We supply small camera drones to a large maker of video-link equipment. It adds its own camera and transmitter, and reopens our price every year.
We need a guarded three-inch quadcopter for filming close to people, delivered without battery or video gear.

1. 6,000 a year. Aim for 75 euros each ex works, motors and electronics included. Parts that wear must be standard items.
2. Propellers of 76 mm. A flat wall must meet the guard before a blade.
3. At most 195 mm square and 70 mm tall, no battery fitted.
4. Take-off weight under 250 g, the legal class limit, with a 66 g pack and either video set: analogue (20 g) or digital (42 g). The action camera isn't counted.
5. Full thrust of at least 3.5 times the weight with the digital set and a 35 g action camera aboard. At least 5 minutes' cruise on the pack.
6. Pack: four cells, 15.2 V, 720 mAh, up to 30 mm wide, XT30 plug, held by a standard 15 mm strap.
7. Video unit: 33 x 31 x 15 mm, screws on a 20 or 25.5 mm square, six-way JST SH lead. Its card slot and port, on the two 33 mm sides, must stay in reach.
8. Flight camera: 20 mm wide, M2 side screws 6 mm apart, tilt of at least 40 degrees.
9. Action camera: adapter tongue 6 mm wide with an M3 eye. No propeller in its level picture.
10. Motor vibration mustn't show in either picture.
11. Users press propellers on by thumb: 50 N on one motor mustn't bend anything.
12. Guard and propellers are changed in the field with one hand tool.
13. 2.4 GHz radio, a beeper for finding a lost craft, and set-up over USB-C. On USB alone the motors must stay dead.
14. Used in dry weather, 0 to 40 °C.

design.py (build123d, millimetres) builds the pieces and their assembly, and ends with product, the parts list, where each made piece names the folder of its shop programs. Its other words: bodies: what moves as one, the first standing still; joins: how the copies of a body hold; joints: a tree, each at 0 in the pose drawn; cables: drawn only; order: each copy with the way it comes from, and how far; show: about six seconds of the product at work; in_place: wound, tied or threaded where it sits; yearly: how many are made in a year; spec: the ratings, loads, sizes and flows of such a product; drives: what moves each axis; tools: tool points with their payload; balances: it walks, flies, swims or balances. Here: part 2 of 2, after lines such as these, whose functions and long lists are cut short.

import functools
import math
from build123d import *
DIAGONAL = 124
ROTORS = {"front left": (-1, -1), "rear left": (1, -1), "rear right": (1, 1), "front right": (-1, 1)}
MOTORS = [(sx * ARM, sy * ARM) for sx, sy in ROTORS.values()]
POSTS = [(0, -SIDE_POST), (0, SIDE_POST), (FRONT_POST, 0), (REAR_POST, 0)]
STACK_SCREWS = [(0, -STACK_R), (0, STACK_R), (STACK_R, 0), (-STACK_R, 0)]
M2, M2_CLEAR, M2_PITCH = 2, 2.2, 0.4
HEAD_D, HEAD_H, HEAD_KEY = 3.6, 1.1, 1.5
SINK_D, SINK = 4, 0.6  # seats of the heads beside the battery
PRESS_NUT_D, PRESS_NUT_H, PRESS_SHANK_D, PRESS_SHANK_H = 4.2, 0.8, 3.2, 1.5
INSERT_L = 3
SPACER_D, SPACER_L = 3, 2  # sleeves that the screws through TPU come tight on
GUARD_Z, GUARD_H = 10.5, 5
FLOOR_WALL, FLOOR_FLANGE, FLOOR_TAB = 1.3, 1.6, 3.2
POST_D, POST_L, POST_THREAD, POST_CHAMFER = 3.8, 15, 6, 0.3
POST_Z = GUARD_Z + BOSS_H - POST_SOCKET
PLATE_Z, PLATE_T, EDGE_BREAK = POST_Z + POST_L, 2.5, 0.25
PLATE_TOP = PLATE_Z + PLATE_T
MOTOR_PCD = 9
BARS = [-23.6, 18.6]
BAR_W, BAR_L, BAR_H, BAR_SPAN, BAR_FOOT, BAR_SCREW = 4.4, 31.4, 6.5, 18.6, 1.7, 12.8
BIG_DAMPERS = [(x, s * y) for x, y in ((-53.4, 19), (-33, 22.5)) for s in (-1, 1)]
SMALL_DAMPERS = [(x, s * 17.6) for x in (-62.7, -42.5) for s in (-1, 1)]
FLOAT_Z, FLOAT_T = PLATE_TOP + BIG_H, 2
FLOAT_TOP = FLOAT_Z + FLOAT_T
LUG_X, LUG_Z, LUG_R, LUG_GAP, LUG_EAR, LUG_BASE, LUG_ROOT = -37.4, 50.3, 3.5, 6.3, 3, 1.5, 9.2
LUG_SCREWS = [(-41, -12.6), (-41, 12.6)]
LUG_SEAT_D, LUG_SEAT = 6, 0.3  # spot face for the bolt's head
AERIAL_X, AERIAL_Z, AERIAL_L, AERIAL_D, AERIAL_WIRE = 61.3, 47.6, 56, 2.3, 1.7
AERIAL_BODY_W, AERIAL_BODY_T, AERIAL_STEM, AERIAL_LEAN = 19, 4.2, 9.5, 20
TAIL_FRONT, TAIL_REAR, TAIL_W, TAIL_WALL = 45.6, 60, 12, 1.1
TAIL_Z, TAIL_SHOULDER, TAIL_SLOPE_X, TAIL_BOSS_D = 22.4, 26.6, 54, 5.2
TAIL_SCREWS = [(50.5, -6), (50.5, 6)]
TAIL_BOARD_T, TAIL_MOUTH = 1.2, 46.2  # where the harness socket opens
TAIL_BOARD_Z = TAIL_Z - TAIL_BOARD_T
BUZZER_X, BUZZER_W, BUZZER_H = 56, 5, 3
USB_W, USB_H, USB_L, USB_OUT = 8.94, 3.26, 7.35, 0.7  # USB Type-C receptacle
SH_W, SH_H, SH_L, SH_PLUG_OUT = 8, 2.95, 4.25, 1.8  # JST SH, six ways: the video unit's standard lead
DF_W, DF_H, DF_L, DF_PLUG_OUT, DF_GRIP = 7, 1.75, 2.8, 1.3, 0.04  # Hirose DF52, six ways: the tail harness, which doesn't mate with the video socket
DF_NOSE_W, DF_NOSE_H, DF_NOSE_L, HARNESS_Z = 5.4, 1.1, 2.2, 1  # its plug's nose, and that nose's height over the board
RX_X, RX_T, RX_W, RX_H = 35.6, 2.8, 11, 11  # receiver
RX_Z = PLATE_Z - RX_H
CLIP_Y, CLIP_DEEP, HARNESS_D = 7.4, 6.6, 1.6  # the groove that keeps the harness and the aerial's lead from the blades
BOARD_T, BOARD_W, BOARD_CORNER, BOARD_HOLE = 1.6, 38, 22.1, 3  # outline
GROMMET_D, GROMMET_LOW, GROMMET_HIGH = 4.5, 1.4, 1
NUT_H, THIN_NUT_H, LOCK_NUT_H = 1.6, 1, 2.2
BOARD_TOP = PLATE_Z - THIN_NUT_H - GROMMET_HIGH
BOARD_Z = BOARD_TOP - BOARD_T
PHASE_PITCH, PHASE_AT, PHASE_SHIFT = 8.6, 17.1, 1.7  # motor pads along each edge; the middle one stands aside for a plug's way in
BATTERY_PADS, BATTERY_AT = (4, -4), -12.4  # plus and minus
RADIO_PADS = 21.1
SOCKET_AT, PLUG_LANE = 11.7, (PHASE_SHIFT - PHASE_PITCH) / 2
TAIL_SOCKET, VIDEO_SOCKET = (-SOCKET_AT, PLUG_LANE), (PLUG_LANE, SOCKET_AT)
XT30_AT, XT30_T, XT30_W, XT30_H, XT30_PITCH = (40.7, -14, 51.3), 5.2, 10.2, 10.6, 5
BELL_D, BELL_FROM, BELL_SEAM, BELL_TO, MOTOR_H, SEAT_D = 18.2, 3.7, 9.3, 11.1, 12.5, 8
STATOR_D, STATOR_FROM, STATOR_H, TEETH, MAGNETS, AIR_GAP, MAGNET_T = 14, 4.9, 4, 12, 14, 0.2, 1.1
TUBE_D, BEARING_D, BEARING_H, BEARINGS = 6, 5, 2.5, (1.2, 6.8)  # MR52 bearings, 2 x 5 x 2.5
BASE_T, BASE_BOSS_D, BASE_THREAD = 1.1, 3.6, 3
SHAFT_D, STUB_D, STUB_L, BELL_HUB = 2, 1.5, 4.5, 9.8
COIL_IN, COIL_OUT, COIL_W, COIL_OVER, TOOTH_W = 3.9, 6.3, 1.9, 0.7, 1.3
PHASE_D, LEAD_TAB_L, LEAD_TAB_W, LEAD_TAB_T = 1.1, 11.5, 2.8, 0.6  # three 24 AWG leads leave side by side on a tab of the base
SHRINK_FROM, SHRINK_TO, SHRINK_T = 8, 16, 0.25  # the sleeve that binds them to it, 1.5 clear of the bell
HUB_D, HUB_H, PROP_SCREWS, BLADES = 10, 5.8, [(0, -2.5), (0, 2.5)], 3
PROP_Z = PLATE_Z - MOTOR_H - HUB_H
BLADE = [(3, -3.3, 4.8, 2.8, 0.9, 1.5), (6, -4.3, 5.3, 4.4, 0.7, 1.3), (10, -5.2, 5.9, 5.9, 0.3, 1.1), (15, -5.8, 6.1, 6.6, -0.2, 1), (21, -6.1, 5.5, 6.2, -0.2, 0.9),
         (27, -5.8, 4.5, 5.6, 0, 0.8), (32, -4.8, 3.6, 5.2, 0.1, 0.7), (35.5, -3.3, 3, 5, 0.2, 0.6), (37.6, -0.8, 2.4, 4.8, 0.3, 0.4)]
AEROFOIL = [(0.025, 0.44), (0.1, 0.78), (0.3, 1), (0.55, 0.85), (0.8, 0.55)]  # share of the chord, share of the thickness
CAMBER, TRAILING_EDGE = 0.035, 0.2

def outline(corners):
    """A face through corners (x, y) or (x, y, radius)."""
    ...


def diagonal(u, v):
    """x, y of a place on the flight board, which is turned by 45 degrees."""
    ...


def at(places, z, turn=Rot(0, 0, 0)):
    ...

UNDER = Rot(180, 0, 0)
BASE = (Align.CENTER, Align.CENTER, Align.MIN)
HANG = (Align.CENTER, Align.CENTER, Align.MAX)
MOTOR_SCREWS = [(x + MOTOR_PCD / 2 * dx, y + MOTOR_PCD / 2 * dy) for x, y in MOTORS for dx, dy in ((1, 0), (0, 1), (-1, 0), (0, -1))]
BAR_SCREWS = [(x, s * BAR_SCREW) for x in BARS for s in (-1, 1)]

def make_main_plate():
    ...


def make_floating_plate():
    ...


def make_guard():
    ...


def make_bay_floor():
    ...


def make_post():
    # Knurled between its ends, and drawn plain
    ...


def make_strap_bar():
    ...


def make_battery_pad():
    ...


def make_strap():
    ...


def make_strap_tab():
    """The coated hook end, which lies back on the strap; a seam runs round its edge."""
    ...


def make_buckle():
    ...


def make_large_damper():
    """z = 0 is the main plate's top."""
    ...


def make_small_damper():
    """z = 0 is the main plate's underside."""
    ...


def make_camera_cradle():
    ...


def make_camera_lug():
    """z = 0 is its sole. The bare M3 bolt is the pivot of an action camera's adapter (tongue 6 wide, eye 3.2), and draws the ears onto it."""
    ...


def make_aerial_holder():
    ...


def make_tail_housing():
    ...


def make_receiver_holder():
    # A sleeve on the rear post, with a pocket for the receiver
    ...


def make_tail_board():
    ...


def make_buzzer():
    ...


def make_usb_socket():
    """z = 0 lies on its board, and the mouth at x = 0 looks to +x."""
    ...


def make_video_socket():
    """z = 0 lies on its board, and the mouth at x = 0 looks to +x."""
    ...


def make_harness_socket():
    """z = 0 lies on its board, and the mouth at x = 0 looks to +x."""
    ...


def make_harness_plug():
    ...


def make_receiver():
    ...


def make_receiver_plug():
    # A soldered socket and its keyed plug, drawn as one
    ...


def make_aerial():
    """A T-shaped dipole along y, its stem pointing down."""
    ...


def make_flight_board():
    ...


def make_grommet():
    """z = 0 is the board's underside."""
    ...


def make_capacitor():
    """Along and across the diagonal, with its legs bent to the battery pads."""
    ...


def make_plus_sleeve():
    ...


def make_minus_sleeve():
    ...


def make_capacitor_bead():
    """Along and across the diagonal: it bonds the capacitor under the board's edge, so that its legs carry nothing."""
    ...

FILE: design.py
def make_battery_plug():
    """XT30 housing: the two cut corners key it."""
    def section(inset):
        x, y, cut = XT30_T / 2 - inset, XT30_W / 2 - inset, 1.5 - inset / 2
        return outline([(-x, -y), (x, -y), (x, y - cut), (x - cut, y), (cut - x, y), (-x, y - cut)])

    with BuildPart() as plug:
        extrude(section(0.1), amount=2.4)
        extrude(section(0).moved(Pos(0, 0, 2.4)), amount=XT30_H - 2.4)
        extrude(section(0.45).moved(Pos(0, 0, XT30_H)), amount=-6.4, mode=Mode.SUBTRACT)
        with GridLocations(0, XT30_PITCH, 1, 2):
            Hole(1)
    return plug.part


def make_battery_pin():
    with BuildPart() as pin:
        Cylinder(1, XT30_H - 1.2, align=BASE)
        fillet(pin.edges().group_by(Axis.Z)[-1], 0.8)
        with Locations((0, 0, XT30_H)):
            Box(0.3, 3, 5, align=HANG, mode=Mode.SUBTRACT)
    return pin.part


# ---------------------------------------------------------------- motor, from its mounting face along +z
def make_motor_base():
    with BuildPart() as base:
        with BuildSketch():
            Circle(TUBE_D / 2 + 0.4)
            for turn in (0, 90):
                SlotCenterToCenter(MOTOR_PCD, BASE_BOSS_D, rotation=turn)
        extrude(amount=BASE_T)
        with BuildSketch(Plane.XY.offset(SHRINK_T).rotated((0, 0, 45))):
            RectangleRounded(LEAD_TAB_L, LEAD_TAB_W, 0.8, align=(Align.MIN, Align.CENTER))
        extrude(amount=LEAD_TAB_T)
        with Locations((0, 0, BASE_T)), PolarLocations(MOTOR_PCD / 2, 4):
            Cone(BASE_BOSS_D / 2 - 0.1, BASE_BOSS_D / 2 - 0.45, BASE_THREAD - BASE_T, align=BASE)
        Cylinder(TUBE_D / 2 + 0.3, STATOR_FROM, align=BASE)  # the stator's shoulder
        Cylinder(TUBE_D / 2, BEARINGS[1] + BEARING_H, align=BASE)
        with PolarLocations(MOTOR_PCD / 2, 4):
            Cylinder(M2 / 2, BASE_THREAD, align=BASE, mode=Mode.SUBTRACT)
        Hole(BEARING_D / 2 - 0.4)
        Cylinder(BEARING_D / 2, BEARINGS[0] + BEARING_H, align=BASE, mode=Mode.SUBTRACT)
        with Locations((0, 0, BEARINGS[1])):
            Cylinder(BEARING_D / 2, BEARING_H, align=BASE, mode=Mode.SUBTRACT)
    return base.part


def make_motor_lead_sleeve():
    """Shrunk round the base's tab and the three leads, it holds them against the arm."""
    wide, high = 3 * PHASE_D + 0.1, LEAD_TAB_T + PHASE_D
    with BuildPart() as sleeve:
        with BuildSketch(Plane.YZ.rotated((0, 0, 45)).offset(SHRINK_FROM)), Locations((0, SHRINK_T + high / 2)):
            RectangleRounded(wide + 2 * SHRINK_T, high + 2 * SHRINK_T, 0.3 + SHRINK_T)
            RectangleRounded(wide, high, 0.3, mode=Mode.SUBTRACT)
        extrude(amount=SHRINK_TO - SHRINK_FROM)
    return sleeve.part


def make_motor_stator():
    with BuildPart() as stator:
        with BuildSketch(Plane.XY.offset(STATOR_FROM)):
            Circle(STATOR_D / 2)
            Circle(COIL_OUT + 0.2, mode=Mode.SUBTRACT)
            with PolarLocations(STATOR_D / 2, TEETH, 180 / TEETH):
                Rectangle(2, 0.9, mode=Mode.SUBTRACT)  # slot openings
            Circle(COIL_IN - 0.1)
            with PolarLocations((COIL_IN + COIL_OUT) / 2, TEETH):
                Rectangle(COIL_OUT - COIL_IN + 0.8, TOOTH_W)
            Circle(TUBE_D / 2, mode=Mode.SUBTRACT)
        extrude(amount=STATOR_H)
    return stator.part


def make_motor_winding():
    with BuildPart() as winding:
        for k in range(TEETH):
            with BuildSketch(Plane.YZ.rotated((0, 0, 360 * k / TEETH)).offset(COIL_IN)), Locations((0, STATOR_FROM + STATOR_H / 2)):
                RectangleRounded(COIL_W, STATOR_H + 2 * COIL_OVER, 0.6)
                Rectangle(TOOTH_W, STATOR_H, mode=Mode.SUBTRACT)
            extrude(amount=COIL_OUT - COIL_IN)
        with BuildSketch(Plane.XY.offset(STATOR_FROM + STATOR_H + 0.1)):  # the wire from coil to coil
            Circle(COIL_IN + 0.4)
            Circle(COIL_IN - 0.1, mode=Mode.SUBTRACT)
        extrude(amount=0.4)
    return winding.part


def bearing_ring(outer, inner):
    with BuildPart() as ring:
        Cylinder(outer / 2, BEARING_H, align=BASE)
        Hole(inner / 2)
        chamfer(ring.edges().filter_by(GeomType.CIRCLE), 0.1)
    return ring.part


def make_bearing_outer():
    return bearing_ring(BEARING_D, SHAFT_D + 1.1)


def make_bearing_inner():
    return bearing_ring(SHAFT_D + 1, SHAFT_D)


def make_motor_bell():
    """Steel flux ring and vented aluminium cap."""
    rim, inner = BELL_D / 2, STATOR_D / 2 + AIR_GAP + MAGNET_T
    with BuildPart() as bell:
        with BuildSketch(Plane.XZ):
            add(outline([(inner, BELL_FROM), (rim - 0.15, BELL_FROM), (rim, BELL_FROM + 0.15), (rim, BELL_SEAM - 0.1), (rim - 0.1, BELL_SEAM), (rim, BELL_SEAM + 0.1), (rim, BELL_TO - 0.2),
                         (rim - 0.5, BELL_TO + 0.2), (SEAT_D / 2, MOTOR_H - 0.4), (SEAT_D / 2, MOTOR_H), (STUB_D / 2, MOTOR_H), (STUB_D / 2, MOTOR_H - 0.6), (SHAFT_D / 2, MOTOR_H - 0.6),
                         (SHAFT_D / 2, BELL_SEAM), (SHAFT_D / 2 + 0.4, BELL_SEAM), (SHAFT_D / 2 + 0.4, BELL_HUB), (SEAT_D / 2, BELL_HUB), (SEAT_D / 2, BELL_TO - 0.1), (inner, BELL_TO - 0.8)]))
        revolve(axis=Axis.Z)
        with BuildSketch(Plane.XY.offset(BELL_HUB)), PolarLocations(6.1, 6):
            RectangleRounded(3, 4, 1)
        extrude(amount=MOTOR_H, mode=Mode.SUBTRACT)
        with Locations((0, 0, BELL_HUB)), Locations(*PROP_SCREWS):
            Cylinder(M2 / 2, MOTOR_H, align=BASE, mode=Mode.SUBTRACT)
    return bell.part


def make_motor_magnets():
    """Fourteen arc magnets on their spacing ring."""
    inner = STATOR_D / 2 + AIR_GAP
    with BuildPart() as magnets:
        with BuildSketch(Plane.XY.offset(STATOR_FROM - 0.4)):
            Circle(inner + MAGNET_T)
            Circle(inner, mode=Mode.SUBTRACT)
        extrude(amount=STATOR_H + 1.1)
        with Locations((0, 0, STATOR_FROM - 0.4)), PolarLocations(inner, MAGNETS):
            Box(4 * MAGNET_T, 0.6, STATOR_H + 0.7, align=BASE, mode=Mode.SUBTRACT)
    return magnets.part


def make_motor_shaft():
    """With its retaining clip behind the first bearing."""
    r, stub, step = SHAFT_D / 2, STUB_D / 2, MOTOR_H - 0.6
    with BuildPart() as shaft:
        with BuildSketch(Plane.XZ):
            Polygon((0, 0.5), (r, 0.5), (r, BEARINGS[0] - 0.35), (r + 0.45, BEARINGS[0] - 0.35), (r + 0.45, BEARINGS[0]), (r, BEARINGS[0]), (r, step), (stub, step),
                    (stub, MOTOR_H + STUB_L - 0.3), (stub - 0.3, MOTOR_H + STUB_L), (0, MOTOR_H + STUB_L), align=None)
        revolve(axis=Axis.Z)
    return shaft.part


# ---------------------------------------------------------------- propellers
def blade_section(station, hand):
    """A cambered aerofoil with a round nose and a thin trailing edge."""
    r, y0, z0, y1, z1, thick = station
    nose, chord, up = Vector(r, hand * y0, z0), Vector(0, hand * (y1 - y0), z1 - z0), Vector(0, hand * (z0 - z1), y1 - y0).normalized()
    shape = [(t, share * thick) for t, share in AEROFOIL] + [(1, TRAILING_EDGE)]
    upper, lower = ([nose + chord * t + up * (4 * CAMBER * chord.length * t * (1 - t) + s * h / 2) for t, h in shape] for s in (1, -1))
    knots = [math.sqrt(t) for t, _ in shape]
    return Wire([Edge.make_spline([*upper[::-1], nose, *lower], parameters=[*(-k for k in knots[::-1]), 0, *knots]), Edge.make_line(lower[-1], upper[-1])])


@functools.cache
def propeller(hand):
    """hand 1 turns clockwise from above, -1 the other way."""
    blade = Solid.make_loft([blade_section(station, hand) for station in BLADE])
    with BuildPart() as prop:
        Cone(HUB_D / 2, HUB_D / 2 - 0.12, HUB_H, align=BASE)
        with PolarLocations(0, BLADES):
            add(blade)
        Hole(STUB_D / 2)
        with Locations(*PROP_SCREWS):
            Hole(M2_CLEAR / 2)
    return prop.part


def make_propeller_cw():
    return propeller(1)


def make_propeller_ccw():
    return propeller(-1)


# ---------------------------------------------------------------- fasteners
def button_screw(length, d=M2, head=HEAD_D, high=HEAD_H, key=HEAD_KEY):
    with BuildPart() as screw:
        with BuildSketch(Plane.XZ):
            with BuildLine():
                Polyline((key * 0.68, high), (0, high), (0, -length), (d * 0.38, -length), (d / 2, d * 0.12 - length), (d / 2, 0), (head / 2, 0), (head / 2, high * 0.2))
                RadiusArc((head / 2, high * 0.2), (key * 0.68, high), -head * 0.45)
            make_face()
        revolve(axis=Axis.Z)
        with BuildSketch(Plane.XY.offset(high)):
            RegularPolygon(key / 2, 6, major_radius=False)
        extrude(amount=-0.75 * high, mode=Mode.SUBTRACT)
    return screw.part


def make_nut(high=THIN_NUT_H):
    with BuildPart() as nut:
        with BuildSketch():
            RegularPolygon(2, 6, major_radius=False)
            Circle(M2 / 2, mode=Mode.SUBTRACT)
        extrude(amount=high)
    return nut.part


def make_lock_nut():
    with BuildPart() as nut:
        add(make_nut(NUT_H))
        Cylinder(1.9, LOCK_NUT_H, align=BASE)
        chamfer(nut.edges().group_by(Axis.Z)[-1], 0.3)
        Hole(M2 / 2)
    return nut.part


def spacer(d, bore, length):
    with BuildPart() as sleeve:
        Cylinder(d / 2, length, align=BASE)
        Hole(bore / 2)
    return sleeve.part


def make_press_nut():
    """z = 0 is the plate's underside."""
    # The shank's knurl stands 0.15 proud and bites into the plate
    with BuildPart() as nut:
        Cylinder(PRESS_NUT_D / 2, PRESS_NUT_H, align=HANG)
        Cylinder(PRESS_SHANK_D / 2, PRESS_SHANK_H, align=BASE)
        chamfer(nut.edges().group_by(Axis.Z)[-1], 0.2)
        Hole(M2 / 2)
    return nut.part


def insert(d):
    with BuildPart() as bush:
        Cylinder((d + 1) / 2, INSERT_L, align=HANG)
        Hole(d / 2)
    return bush.part


if __name__ == "__main__":
    on_diagonal = Rot(0, 0, 45)
    on_board = Pos(0, 0, BOARD_TOP) * on_diagonal * Rot(0, 180, 0)
    motors = at(MOTORS, PLATE_Z, UNDER)
    mounts = [Pos(x, y, PLATE_Z) * Rot(0, 0, 90 * k + 90) * UNDER for k, (x, y) in enumerate(MOTORS)]  # with the leads toward the middle
    props = [Pos(x, y, PROP_Z) * Rot(0, 0, 180 * (x > 0)) for x, y in MOTORS]
    bearings = [motor * Pos(0, 0, z) for motor in motors for z in BEARINGS]
    sockets = [Pos(TAIL_MOUTH, 0, TAIL_BOARD_Z) * Rot(0, 180, 0), on_board * Pos(*TAIL_SOCKET, BOARD_T) * Rot(0, 0, 180) * Pos(DF_L / 2, 0, 0)]
    screw = {length: button_screw(length) for length in (4, 5, 6, 8, 10, 12)}
    holder_screws, lock_nut, sleeve = POSTS[3:] + TAIL_SCREWS, make_lock_nut(), spacer(SPACER_D, M2_CLEAR, SPACER_L)
    post, bar, large, small, grommet, nut, press_nut = make_post(), make_strap_bar(), make_large_damper(), make_small_damper(), make_grommet(), make_nut(), make_press_nut()
    base, stator, winding, bell, magnets, shaft = make_motor_base(), make_motor_stator(), make_motor_winding(), make_motor_bell(), make_motor_magnets(), make_motor_shaft()
    shrink, outer, inner, socket, plug, pin, insert_m2 = make_motor_lead_sleeve(), make_bearing_outer(), make_bearing_inner(), make_harness_socket(), make_harness_plug(), make_battery_pin(), insert(M2)
    assembly = Compound(children=[
        Pos(0, 0, PLATE_Z) * make_main_plate(),  # Main plate-1
        Pos(0, 0, 0) * make_guard(),  # Guard-1
        Pos(0, 0, 0) * make_bay_floor(),  # Bay floor-1
        *[place * post for place in at(POSTS, POST_Z)],  # Post
        *[Pos(x, 0, PLATE_TOP) * Rot(0, 0, 180 * (x < 0)) * bar for x in BARS],  # Strap bar
        Pos(0, 0, PLATE_TOP) * make_battery_pad(),  # Battery pad-1
        Pos(0, 0, 0) * make_strap(),  # Strap-1
        Pos(0, 0, 0) * make_strap_tab(),  # Strap tab-1
        Pos(0, 0, 0) * make_buckle(),  # Strap buckle-1
        *[place * large for place in at(BIG_DAMPERS, PLATE_TOP)],  # Large damper
        *[place * small for place in at(SMALL_DAMPERS, PLATE_Z)],  # Small damper
        Pos(0, 0, FLOAT_Z) * make_floating_plate(),  # Floating plate-1
        Pos(0, 0, FLOAT_TOP) * make_camera_lug(),  # Camera lug-1
        Pos(LUG_X, -LUG_GAP / 2 - LUG_EAR, LUG_Z) * Rot(90, 0, 0) * insert(3),  # Lug insert-1
        Pos(LUG_X, LUG_GAP / 2 + LUG_EAR - LUG_SEAT, LUG_Z) * Rot(-90, 0, 0) * button_screw(12, 3, 5.7, 1.65, 2),  # Lug bolt-1
        Pos(0, 0, 0) * make_camera_cradle(),  # Camera cradle-1
        Pos(0, 0, 0) * make_aerial_holder(),  # Aerial holder-1
        Pos(AERIAL_X, 0, AERIAL_Z) * Rot(0, AERIAL_LEAN, 0) * make_aerial(),  # Aerial-1
        Pos(0, 0, 0) * make_tail_housing(),  # Tail housing-1
        *[place * insert_m2 for place in at(TAIL_SCREWS, PLATE_Z) + at(TAIL_SCREWS, TAIL_Z, UNDER)],  # Tail insert
        Pos(0, 0, TAIL_BOARD_Z) * make_tail_board(),  # Tail board-1
        Pos(BUZZER_X, 0, TAIL_Z) * make_buzzer(),  # Buzzer-1
        Pos(TAIL_REAR + USB_OUT, 0, TAIL_BOARD_Z) * UNDER * make_usb_socket(),  # USB socket-1
        *[place * socket for place in sockets],  # Harness socket
        *[place * plug for place in sockets],  # Harness plug
        on_board * Pos(*VIDEO_SOCKET, BOARD_T) * Rot(0, 0, 90) * Pos(SH_L / 2, 0, 0) * make_video_socket(),  # Video socket-1
        Pos(0, 0, 0) * make_receiver_holder(),  # Receiver holder-1
        Pos(RX_X, 0, RX_Z) * make_receiver(),  # Receiver-1
        Pos(RX_X - RX_T / 2, 0, RX_Z + 0.3) * make_receiver_plug(),  # Receiver plug-1
        on_board * make_flight_board(),  # Flight board-1
        *[place * grommet for place in at(STACK_SCREWS, BOARD_Z)],  # Board grommet
        on_diagonal * make_capacitor(),  # Capacitor-1
        on_diagonal * make_plus_sleeve(),  # Plus sleeve-1
        on_diagonal * make_minus_sleeve(),  # Minus sleeve-1
        on_diagonal * make_capacitor_bead(),  # Capacitor bead-1
        Pos(*XT30_AT) * make_battery_plug(),  # Battery plug-1
        *[Pos(*XT30_AT) * Pos(0, s * XT30_PITCH / 2, 0) * pin for s in (-1, 1)],  # Battery pin
        *[place * base for place in mounts],  # Motor base
        *[place * shrink for place in mounts],  # Motor lead sleeve
        *[place * stator for place in motors],  # Motor stator
        *[place * winding for place in motors],  # Motor winding
        *[place * outer for place in bearings],  # Bearing outer ring
        *[place * inner for place in bearings],  # Bearing inner ring
        *[place * bell for place in motors],  # Motor bell
        *[place * magnets for place in motors],  # Motor magnets
        *[place * shaft for place in motors],  # Motor shaft
        *[place * make_propeller_cw() for place in props[0::2]],  # Propeller CW
        *[place * make_propeller_ccw() for place in props[1::2]],  # Propeller CCW
        *[place * screw[5] for place in at(MOTOR_SCREWS, PLATE_TOP)],  # Motor screw
        *[prop * place * screw[8] for prop in props for place in at(PROP_SCREWS, 0, UNDER)],  # Propeller screw
        *[place * screw[6] for place in at(POSTS[:2], PLATE_TOP - SINK) + at(POSTS[2:3], PLATE_TOP)],  # Post screw
        *[place * screw[12] for place in at(POSTS, GUARD_Z - FLOOR_FLANGE, UNDER)],  # Guard screw
        *[place * screw[10] for place in at(STACK_SCREWS[:3], PLATE_TOP - SINK) + at(STACK_SCREWS[3:], PLATE_TOP)],  # Board screw
        *[place * nut for place in at(STACK_SCREWS, PLATE_Z - THIN_NUT_H)],  # Stud nut
        *[place * lock_nut for place in at(STACK_SCREWS, BOARD_Z - GROMMET_LOW, UNDER)],  # Board nut
        *[place * screw[5] for place in at(BAR_SCREWS, PLATE_TOP + BAR_FOOT)],  # Bar screw
        *[place * screw[4] for place in at(LUG_SCREWS, FLOAT_TOP + LUG_BASE)],  # Lug screw
        *[place * press_nut for place in at(BAR_SCREWS, PLATE_Z) + at(LUG_SCREWS, FLOAT_Z)],  # Press nut
        *[place * sleeve for place in at(holder_screws, PLATE_TOP)],  # Holder spacer
        *[place * screw[8] for place in at(holder_screws, PLATE_TOP + SPACER_L)],  # Holder screw
        *[place * screw[4] for place in at(TAIL_SCREWS, TAIL_BOARD_Z, UNDER)],  # Tail board screw
    ])


def copies(name, *numbers):
    return [f"{name}-{k}" for k in numbers]


def several(name, count):
    return copies(name, *range(1, count + 1))


def thread(male, start, end, d=M2, pitch=M2_PITCH):
    return {"male": male, "d": d, "pitch": pitch, "from": list(start), "to": list(end)}


def made(name, material, finish, **more):
    return {name: {"folder": name.lower().replace(" ", "_"), "material": material, "finish": finish, **more}}


def screws(length, *names):
    return {name: {"bought": f"button head socket screw M2x{length}, with nylon locking patch", "material": "stainless steel 304", "finish": "stainless steel",
                   "threads": [thread(True, (0, 0, 0), (0, 0, -length))]} for name in names}


def motor_part(material, finish, grams, **more):
    return {"bought": "brushless outrunner motor 1404, 3850 KV, 12 A, shaft 1.5", "material": material, "finish": finish, "grams": grams, **more}


def fixed_parts(k):
    return copies("Motor base", k) + copies("Motor lead sleeve", k) + copies("Motor stator", k) + copies("Motor winding", k) + copies("Bearing outer ring", 2 * k - 1, 2 * k)


def turning_parts(k):
    return copies("Motor bell", k) + copies("Motor magnets", k) + copies("Motor shaft", k) + copies("Bearing inner ring", 2 * k - 1, 2 * k)


def put(what, way, travel=25):
    return {"put": what, "from": list(way), "travel": travel}


def lead(d, finish, points):
    """A cable on the frame through these points."""
    ways = [(Vector(points[min(k + 1, len(points) - 1)]) - Vector(p)).normalized() + (Vector(p) - Vector(points[k - 1])).normalized() if 0 < k < len(points) - 1
            else Vector(points[min(k + 1, len(points) - 1)]) - Vector(points[max(k - 1, 0)]) for k, p in enumerate(points)]
    return {"d": d, "finish": finish, "through": [["frame", list(p), list(way.normalized())] for p, way in zip(points, ways)]}


UP, DOWN, FORE = (0, 0, 1), (0, 0, -1), (-1, 0, 0)
PROPELLERS = ["Propeller CW-1", "Propeller CCW-1", "Propeller CW-2", "Propeller CCW-2"]
STRAP = "hook-and-loop battery strap, 15 x 150, with steel buckle"
SMOKED = "#777576 plastic"  # translucent

XT30 = "XT30 battery plug, male, 30 A"
SUPPLY_D, RADIO_D, COAX_LEAD = 2.2, 1.2, 1.1  # 18 AWG, four twisted 32 AWG, coaxial; the harness is six of 32 AWG
WINDING_Z, SHRINK_Z = PLATE_Z - STATOR_FROM + COIL_OVER / 2, PLATE_Z - SHRINK_T - LEAD_TAB_T - PHASE_D / 2
PHASE_Z, SUPPLY_Z, GROOVE_Z = BOARD_Z - PHASE_D / 2, BOARD_Z - SUPPLY_D / 2, PLATE_Z - CLIP_DEEP
# Along and across its arm, each motor lead rises from the winding, passes the sleeve, and curls round the board's edge to its pad.
PHASE_EXIT = [(4.5, WINDING_Z), (5.9, 28.5), (SHRINK_FROM, SHRINK_Z - 0.1), (LEAD_TAB_L, SHRINK_Z), (SHRINK_TO, SHRINK_Z)]
PHASE_CURLS = [[(40.6, 1.1, 29.3), (33.9, 1.1, 28.5), (29.8, 2.7, 28.6), (27.6, 6.4, 28.4), (25.2, 10.7, 28.5), (22.3, 11.8, 27.8), (19.2, 10.6, PHASE_Z)],
               [(40.6, -0.1, 29.3), (34.9, 0.2, 29.5), (31.3, 3.3, 29.9), (27.9, 5.7, 29.5), (24.4, 5.3, 28.6)],
               [(40.6, -1.3, 29.3), (33.8, -1.1, 29.3), (29.6, 1.6, 29.6), (26.2, 2.1, 29.3), (23.9, 0.6, 28.9), (22.1, -5.6, 27.6), (19.3, -7.9, PHASE_Z)]]
SUPPLY_WAYS = [[*[(*diagonal(u, v), z) for u, v, z in [(-BATTERY_PADS[0], -11.2, SUPPLY_Z), (-1.6, -11.2, 25.4), (2.3, -12.4, 24), (6, -16, 23), (7.3, -22.6, 23.4), (7.7, -28.6, 25.7)]],
                (30, -16.5, 28.8), (34.6, -16.5, 35), (38.6, -16.5, 44)],
               [*[(*diagonal(u, v), z) for u, v, z in [(-BATTERY_PADS[1], -11.8, SUPPLY_Z), (6.6, -14.2, 25.6), (8.8, -17.9, 24.6), (10.1, -22.9, 24.7)]],
                (29, -12.3, 27.7), (32.9, -12.1, 31.7), (35.6, -11.8, 37), (38.6, -11.5, 44.5)]]
PLUG_MOUTH = DF_L / 2 + DF_PLUG_OUT
HARNESS_WAY = [(*diagonal(SOCKET_AT + PLUG_MOUTH, PLUG_LANE), BOARD_Z - HARNESS_Z), (16.8, 10.2, 25.4), (21.5, 10, 25.2), (27, 8, 25.2),
               *[(RX_X + s * RX_T, CLIP_Y, GROOVE_Z + HARNESS_D / 2) for s in (-1, 1)], (41.8, 6.4, 23.7), (TAIL_MOUTH - DF_PLUG_OUT, 2.5, TAIL_BOARD_Z - HARNESS_Z)]
RADIO_WAY = [(RADIO_PADS, -1, BOARD_Z - RADIO_D / 2), (23.8, -1, 24), (RX_X - RX_T / 2 - SH_L - SH_PLUG_OUT, 0, RX_Z + 2.6)]
COAX_WAY = [(AERIAL_X - AERIAL_STEM * math.sin(math.radians(AERIAL_LEAN)), 0, AERIAL_Z - AERIAL_STEM * math.cos(math.radians(AERIAL_LEAN))),
            (57.1, 1, 34.8), (56.4, 6, 31), (53, 9.8, 29.2), (47, 9.6, 28.4), *[(RX_X + s * 1.5 * RX_T, CLIP_Y, GROOVE_Z + 2 * HARNESS_D) for s in (1, 0, -1)],
            (28.3, 9, 27), (27.8, 12.2, 25), (30.8, 13.4, 22.8), (34.6, 10.4, 22), (RX_X, RX_W / 2, RX_Z + 2)]


def phase_way(k, sx, sy):
    """The outer (0), middle (1) or inner (2) lead of the motor in this quarter."""
    pad = (PHASE_PITCH, sx * sy * PHASE_SHIFT, -PHASE_PITCH)[k]
    way = [(DIAGONAL / 2 - r, (1 - k) * PHASE_D, z) for r, z in PHASE_EXIT] + PHASE_CURLS[k]
    if k == 1:
        way += [(20.7, pad + 1.6, 27.1), (19.3, pad + 0.7, PHASE_Z)]
    return [(sx * x, sy * y, z) for u, v, z in [*way, (PHASE_AT, pad, PHASE_Z)] for x, y in [diagonal(u, v)]]


product = {
    "name": "Three-inch pusher cinewhoop quadcopter",
    "yearly": 6000,
    "pieces": {
        **made("Main plate", "aluminium 7075-T6", "black anodised"),
        **made("Floating plate", "aluminium 7075-T6", "black anodised"),
        **made("Guard", "PC", SMOKED),
        **made("Bay floor", "PC", SMOKED),
        **made("Post", "aluminium 7075-T6", "black anodised", threads=[thread(False, (0, 0, 0), (0, 0, POST_THREAD)), thread(False, (0, 0, POST_L), (0, 0, POST_L - POST_THREAD))]),
        **made("Strap bar", "aluminium 7075-T6", "black anodised"),
        **made("Battery pad", "rubber EPDM", "#3c3c3e rubber"),
        **made("Large damper", "silicone", "#333335 rubber"),
        **made("Small damper", "silicone", "#333335 rubber"),
        **made("Camera cradle", "TPU", "#262628 plastic"),
        **made("Camera lug", "PA6-GF30", "#1c1c1e plastic"),
        **made("Aerial holder", "TPU", "#303032 plastic"),
        **made("Tail housing", "ABS", "#303032 plastic"),
        **made("Receiver holder", "TPU", "#303032 plastic"),
        **made("Flight board", "FR4", "black"),
        **made("Tail board", "FR4", "green"),
        "Motor base": motor_part("aluminium 7075", "black anodised", 0.55, threads=[thread(False, (x, y, 0), (x, y, BASE_THREAD)) for x, y in
                                 ((MOTOR_PCD / 2, 0), (0, MOTOR_PCD / 2), (-MOTOR_PCD / 2, 0), (0, -MOTOR_PCD / 2))]),
        "Motor lead sleeve": motor_part("polyolefin", "black rubber", 0.03),
        "Motor stator": motor_part("electrical steel, epoxy coated", "#3f8f5f paint", 1.9),
        "Motor winding": motor_part("copper", "copper", 1.5),
        "Bearing outer ring": motor_part("bearing steel 100Cr6", "steel", 0.14),
        "Bearing inner ring": motor_part("bearing steel 100Cr6", "steel", 0.06),
        "Motor bell": motor_part("aluminium and steel", "#38383b paint", 2.7, threads=[thread(False, (x, y, MOTOR_H), (x, y, BELL_HUB)) for x, y in PROP_SCREWS]),
        "Motor magnets": motor_part("neodymium", "nickel", 1.7),
        "Motor shaft": motor_part("hardened steel", "steel", 0.37),
        **{f"Propeller {hand}": {"bought": f"three-blade propeller 76 mm, T-mount, 1.5 bore, {hand}", "material": "PC", "finish": "#262628 plastic", "grams": 1.5} for hand in ("CW", "CCW")},
        "Strap": {"bought": STRAP, "material": "fabric", "finish": "black fabric", "grams": 1.2},
        "Strap tab": {"bought": STRAP, "material": "fabric", "finish": "#3c3c3e rubber", "grams": 0.6},
        "Strap buckle": {"bought": STRAP, "material": "stainless steel 304", "finish": "stainless steel", "grams": 0.44},
        "Aerial": {"bought": "2.4 GHz T dipole aerial with coaxial lead", "material": "TPE", "finish": "#303032 plastic", "grams": 1.1},
        "Receiver": {"bought": "2.4 GHz radio receiver module, 5 V 0.5 W", "material": "FR4", "finish": "black plastic", "grams": 0.7},
        "Receiver plug": {"bought": "JST SH plug and socket, 4 ways", "material": "PA6", "finish": "white plastic", "grams": 0.1},
        "Video socket": {"bought": "JST SH socket SM06B, 6 ways, 1 A", "material": "PA6", "finish": "white plastic", "grams": 0.15},
        "Harness socket": {"bought": "Hirose DF52 socket DF52-6S-0.8H, 6 ways, 0.8 A", "material": "PA6", "finish": "white plastic", "grams": 0.05},
        "Harness plug": {"bought": "Hirose DF52 plug DF52-6P-0.8C, 6 ways, 0.8 A", "material": "PA6", "finish": "white plastic", "grams": 0.03},
        "Buzzer": {"bought": "magnetic buzzer 5 V 0.4 W, surface mount, 5 x 5 x 3", "material": "PA6", "finish": "black plastic", "grams": 0.2},
        "USB socket": {"bought": "USB Type-C receptacle, 16 pins", "material": "stainless steel 304", "finish": "nickel", "grams": 0.6},
        "Capacitor": {"bought": "electrolytic capacitor 470 uF 25 V, low ESR, 8 x 15", "material": "aluminium", "finish": "black plastic", "grams": 1.2},
        **{f"{pole} sleeve": {"bought": "silicone insulating sleeving, 0.7 x 1.2", "material": "silicone", "finish": "black rubber", "grams": 0.01} for pole in ("Plus", "Minus")},
        "Battery plug": {"bought": XT30, "material": "PA6", "finish": "#e6b93c plastic", "grams": 0.35},
        "Battery pin": {"bought": XT30, "material": "brass", "finish": "gold", "grams": 0.25},
        "Board grommet": {"bought": "silicone flight-board grommet, M2, for a 3 mm hole", "material": "silicone", "finish": "black rubber", "grams": 0.08},
        "Capacitor bead": {"bought": "neutral-cure silicone adhesive", "material": "silicone", "finish": "black rubber", "grams": 0.03},
        "Stud nut": {"bought": "ISO4035 M2"},
        "Board nut": {"bought": "ISO10511 M2"},
        "Holder spacer": {"bought": "plain spacer for M2, 3 x 2", "material": "stainless steel 304", "finish": "stainless steel"},
        "Press nut": {"bought": "knurled press-in nut M2", "material": "stainless steel 304", "finish": "stainless steel",
                      "threads": [thread(False, (0, 0, -PRESS_NUT_H), (0, 0, PRESS_SHANK_H))]},
        "Tail insert": {"bought": "INSERT M2x3"},
        "Lug insert": {"bought": "INSERT M3x3", "finish": "nickel"},
        "Lug bolt": {"bought": "ISO7380 M3x12", "finish": "stainless steel"},
        **screws(4, "Lug screw", "Tail board screw"),
        **screws(5, "Motor screw", "Bar screw"),
        **screws(6, "Post screw"),
        **screws(8, "Propeller screw", "Holder screw"),
        **screws(10, "Board screw"),
        **screws(12, "Guard screw"),
    },
    # Both camera mounts float about 1 mm on their dampers, and count as frame
    "bodies": {"frame": ["Main plate-1"],
               **{f"{name} rotor": turning_parts(k) + [PROPELLERS[k - 1]] + copies("Propeller screw", 2 * k - 1, 2 * k) for k, name in enumerate(ROTORS, 1)}},
    "joints": [{"name": name, "type": "hinge", "on": "frame", "moves": f"{name} rotor", "at": [x, y, PLATE_Z], "axis": [0, 0, 1]} for name, (x, y) in zip(ROTORS, MOTORS)],
    # 2.48 mN m an ampere: 8 A for good, 12 A at the peak; 38,000 rpm under the propeller's load
    "drives": [{"joint": name, "by": [f"Motor stator-{k}", f"Motor bell-{k}"], "rated": 0.02, "peak": 0.03, "speed": 38000 * 6} for k, name in enumerate(ROTORS, 1)],
    "tools": [{"on": "Camera lug-1", "at": [LUG_X, 0, LUG_Z], "payload_kg": 0.035}],
    "balances": True,
    "joins": [
        *[[nut, "Main plate-1", "press"] for nut in several("Press nut", 4)],
        *[[nut, "Floating plate-1", "press"] for nut in copies("Press nut", 5, 6)],
        # The inserts are knurled and set with heat
        *[[bush, "Tail housing-1", "press"] for bush in several("Tail insert", 4)],
        ["Lug insert-1", "Camera lug-1", "press"],
        ["Battery pad-1", "Main plate-1", "glue"],
        # Dampers, grommets and the aerial's ends are stretched or pulled through their holes and held by a collar
        *[[damper, plate, "snap"] for damper in several("Large damper", 4) for plate in ("Main plate-1", "Floating plate-1")],
        *[[damper, other, "snap"] for damper in several("Small damper", 4) for other in ("Main plate-1", "Camera cradle-1")],
        *[[grommet, "Flight board-1", "snap"] for grommet in several("Board grommet", 4)],
        ["Aerial-1", "Aerial holder-1", "snap"],
        *[[sleeve, "Aerial holder-1", "press"] for sleeve in several("Holder spacer", 3)],
        ["Receiver holder-1", "Post-4", "press"],
        ["Receiver-1", "Receiver holder-1", "press"],
        ["Receiver plug-1", "Receiver-1", "solder"],
        ["Capacitor-1", "Flight board-1", "solder"],
        *[["Capacitor bead-1", other, "glue"] for other in ("Capacitor-1", "Flight board-1")],
        ["Buzzer-1", "Tail board-1", "solder"],
        ["USB socket-1", "Tail board-1", "solder"],
        ["Harness socket-1", "Tail board-1", "solder"],
        *[[socket, "Flight board-1", "solder"] for socket in ("Harness socket-2", "Video socket-1")],
        *[[f"Harness plug-{k}", f"Harness socket-{k}", "press"] for k in (1, 2)],
    ],
    # Battery rail: 4S pack, 15.2 V (17.4 V full), 6 A in cruise and 30 A at most, a limit set in the processor: XT30, red and black leads, pads of the flight board; the capacitor lies across it.
    # Motors: each has its own three-phase bridge on the flight board and three leads, 12 A at the peak; back EMF on these leads gives the rotor's position.
    # 5 V, 1 A: step-down converter on the flight board. It gives 0.65 A at most: 0.1 A to the receiver (yellow lead, with its serial link),
    #   0.08 A to the buzzer (tail harness, with USB), 0.36 A to the 3.3 V converter and 0.11 A to the speed controllers' regulator.
    #   The converter and USB each feed it through a diode, so USB can't reach the battery rail; the port has its ESD array on the tail board.
    # 3.3 V, 0.49 A: step-down converter rated 1 A, for the processor, the motion sensor and the log memory.
    # 3.3 V, 0.11 A: linear regulator rated 0.5 A, for the speed controllers' logic. It lies ahead of the diode, so they stay off on USB alone.
    # Video unit: battery rail, 1 A, and serial links, at a socket on the board's underside, open to the bay.
    # Protection: a keyed plug and no fuse, which would drop the craft; the processor limits the current at the shunts and warns of a low pack.
    # Stop: the radio's disarm command or a lost signal turns the bridges off; pulling the XT30 isolates the supply.
    "cables": [
        *[lead(PHASE_D, "black rubber", phase_way(k, sx, sy)) for sx, sy in ROTORS.values() for k in range(3)],
        *[lead(SUPPLY_D, colour, [*way, (XT30_AT[0], XT30_AT[1] + s * XT30_PITCH / 2, XT30_AT[2])])
          for colour, way, s in zip(("#d8232a rubber", "black rubber"), SUPPLY_WAYS, (-1, 1))],
        lead(HARNESS_D, "black rubber", HARNESS_WAY),
        lead(RADIO_D, "#d9b23a rubber", RADIO_WAY),
        lead(COAX_LEAD, "black rubber", COAX_WAY),
    ],
    "order": [
        {"put": ["Main plate-1"]},
        put(several("Press nut", 4), DOWN),
        put(several("Small damper", 4), UP),
        put(several("Large damper", 4), UP),
        *[put(fixed_parts(k) + turning_parts(k), DOWN) for k in range(1, 5)],
        put(several("Motor screw", 16), UP),
        put(several("Board screw", 4), UP),
        put(several("Stud nut", 4), DOWN),
        {"group": "flight board", "steps": [
            {"put": ["Flight board-1"]},
            put(["Harness socket-2", "Video socket-1"], DOWN),
            put(several("Board grommet", 4), UP)]},
        put(["@flight board"], DOWN),
        put(several("Board nut", 4), DOWN),
        # With the craft on its back, the leads of the motors, the battery plug and the receiver are soldered to the board's open face.
        put(["Battery plug-1", *several("Battery pin", 2)], UP),
        {"group": "capacitor", "steps": [
            {"put": ["Capacitor-1"]},
            {"put": ["Plus sleeve-1", "Minus sleeve-1"], "in_place": "threaded"}]},
        put(["@capacitor"], DOWN),
        {"put": ["Capacitor bead-1"], "in_place": "poured"},
        put(several("Strap bar", 2), UP),
        put(several("Bar screw", 4), UP),
        put(["Battery pad-1"], UP),
        put(several("Post", 4), DOWN),
        put(several("Post screw", 3), UP),
        put(["Aerial holder-1"], UP),
        put(several("Holder spacer", 3), UP),
        put(["Holder screw-1"], UP),
        {"group": "tail", "steps": [
            {"put": ["Tail housing-1"]},
            put(copies("Tail insert", 1, 2), UP),
            put(copies("Tail insert", 3, 4), DOWN),
            {"group": "tail board", "steps": [
                {"put": ["Tail board-1"]},
                put(["Buzzer-1"], UP),
                put(["USB socket-1", "Harness socket-1"], DOWN),
                put(["Harness plug-1"], FORE, 12)]},
            put(["@tail board"], DOWN),
            put(several("Tail board screw", 2), DOWN)]},
        put(["@tail"], DOWN),
        put(copies("Holder screw", 2, 3), UP),
        put(["Harness plug-2"], (1, 1, 0), 12),
        {"group": "receiver", "steps": [
            {"put": ["Receiver holder-1"]},
            put(["Receiver-1"], UP),
            put(["Receiver plug-1"], FORE)]},
        put(["@receiver"], DOWN),
        put(["Camera cradle-1"], DOWN),
        {"group": "action camera mount", "steps": [
            {"put": ["Floating plate-1"]},
            put(copies("Press nut", 5, 6), DOWN),
            put(["Camera lug-1"], UP),
            put(["Lug insert-1"], (0, -1, 0)),
            put(several("Lug screw", 2), UP),
            put(["Lug bolt-1"], (0, 1, 0))]},
        put(["@action camera mount"], UP),
        put(["Guard-1"], DOWN, 40),
        put(["Bay floor-1"], DOWN),
        put(several("Guard screw", 4), DOWN),
        put(PROPELLERS, DOWN),
        put(several("Propeller screw", 8), DOWN),
        put(["Aerial-1"], UP),  # its ends are bent and pushed sideways through the holder's wings
        {"put": ["Strap-1", "Strap tab-1", "Strap buckle-1"], "in_place": "threaded"},
    ],
    "show": [{"move": {name: -sx * sy * (turns + yaw * sx * sy) * 360 for name, (sx, sy) in ROTORS.items()}, "seconds": seconds, "steady": True}
             for turns, yaw, seconds in ((1, 0, 1.5), (5, 0, 2.5), (9, 1, 2))],
    # Full thrust is 2.9 N a rotor, and presses a 66 g pack on its pad with five times its weight. A thumb seats a propeller with 50 N.
    "spec": {"grams": 141.1, "size": [175, 175, None], "volts": 15.2,
             "loads": [*[{"on": base, "newtons": 2.9, "way": list(UP)} for base in several("Motor base", 4)], {"on": "Battery pad-1", "newtons": 3.2, "way": list(DOWN)},
                       {"on": "Motor base-2", "newtons": 50, "way": list(UP)}]},
}
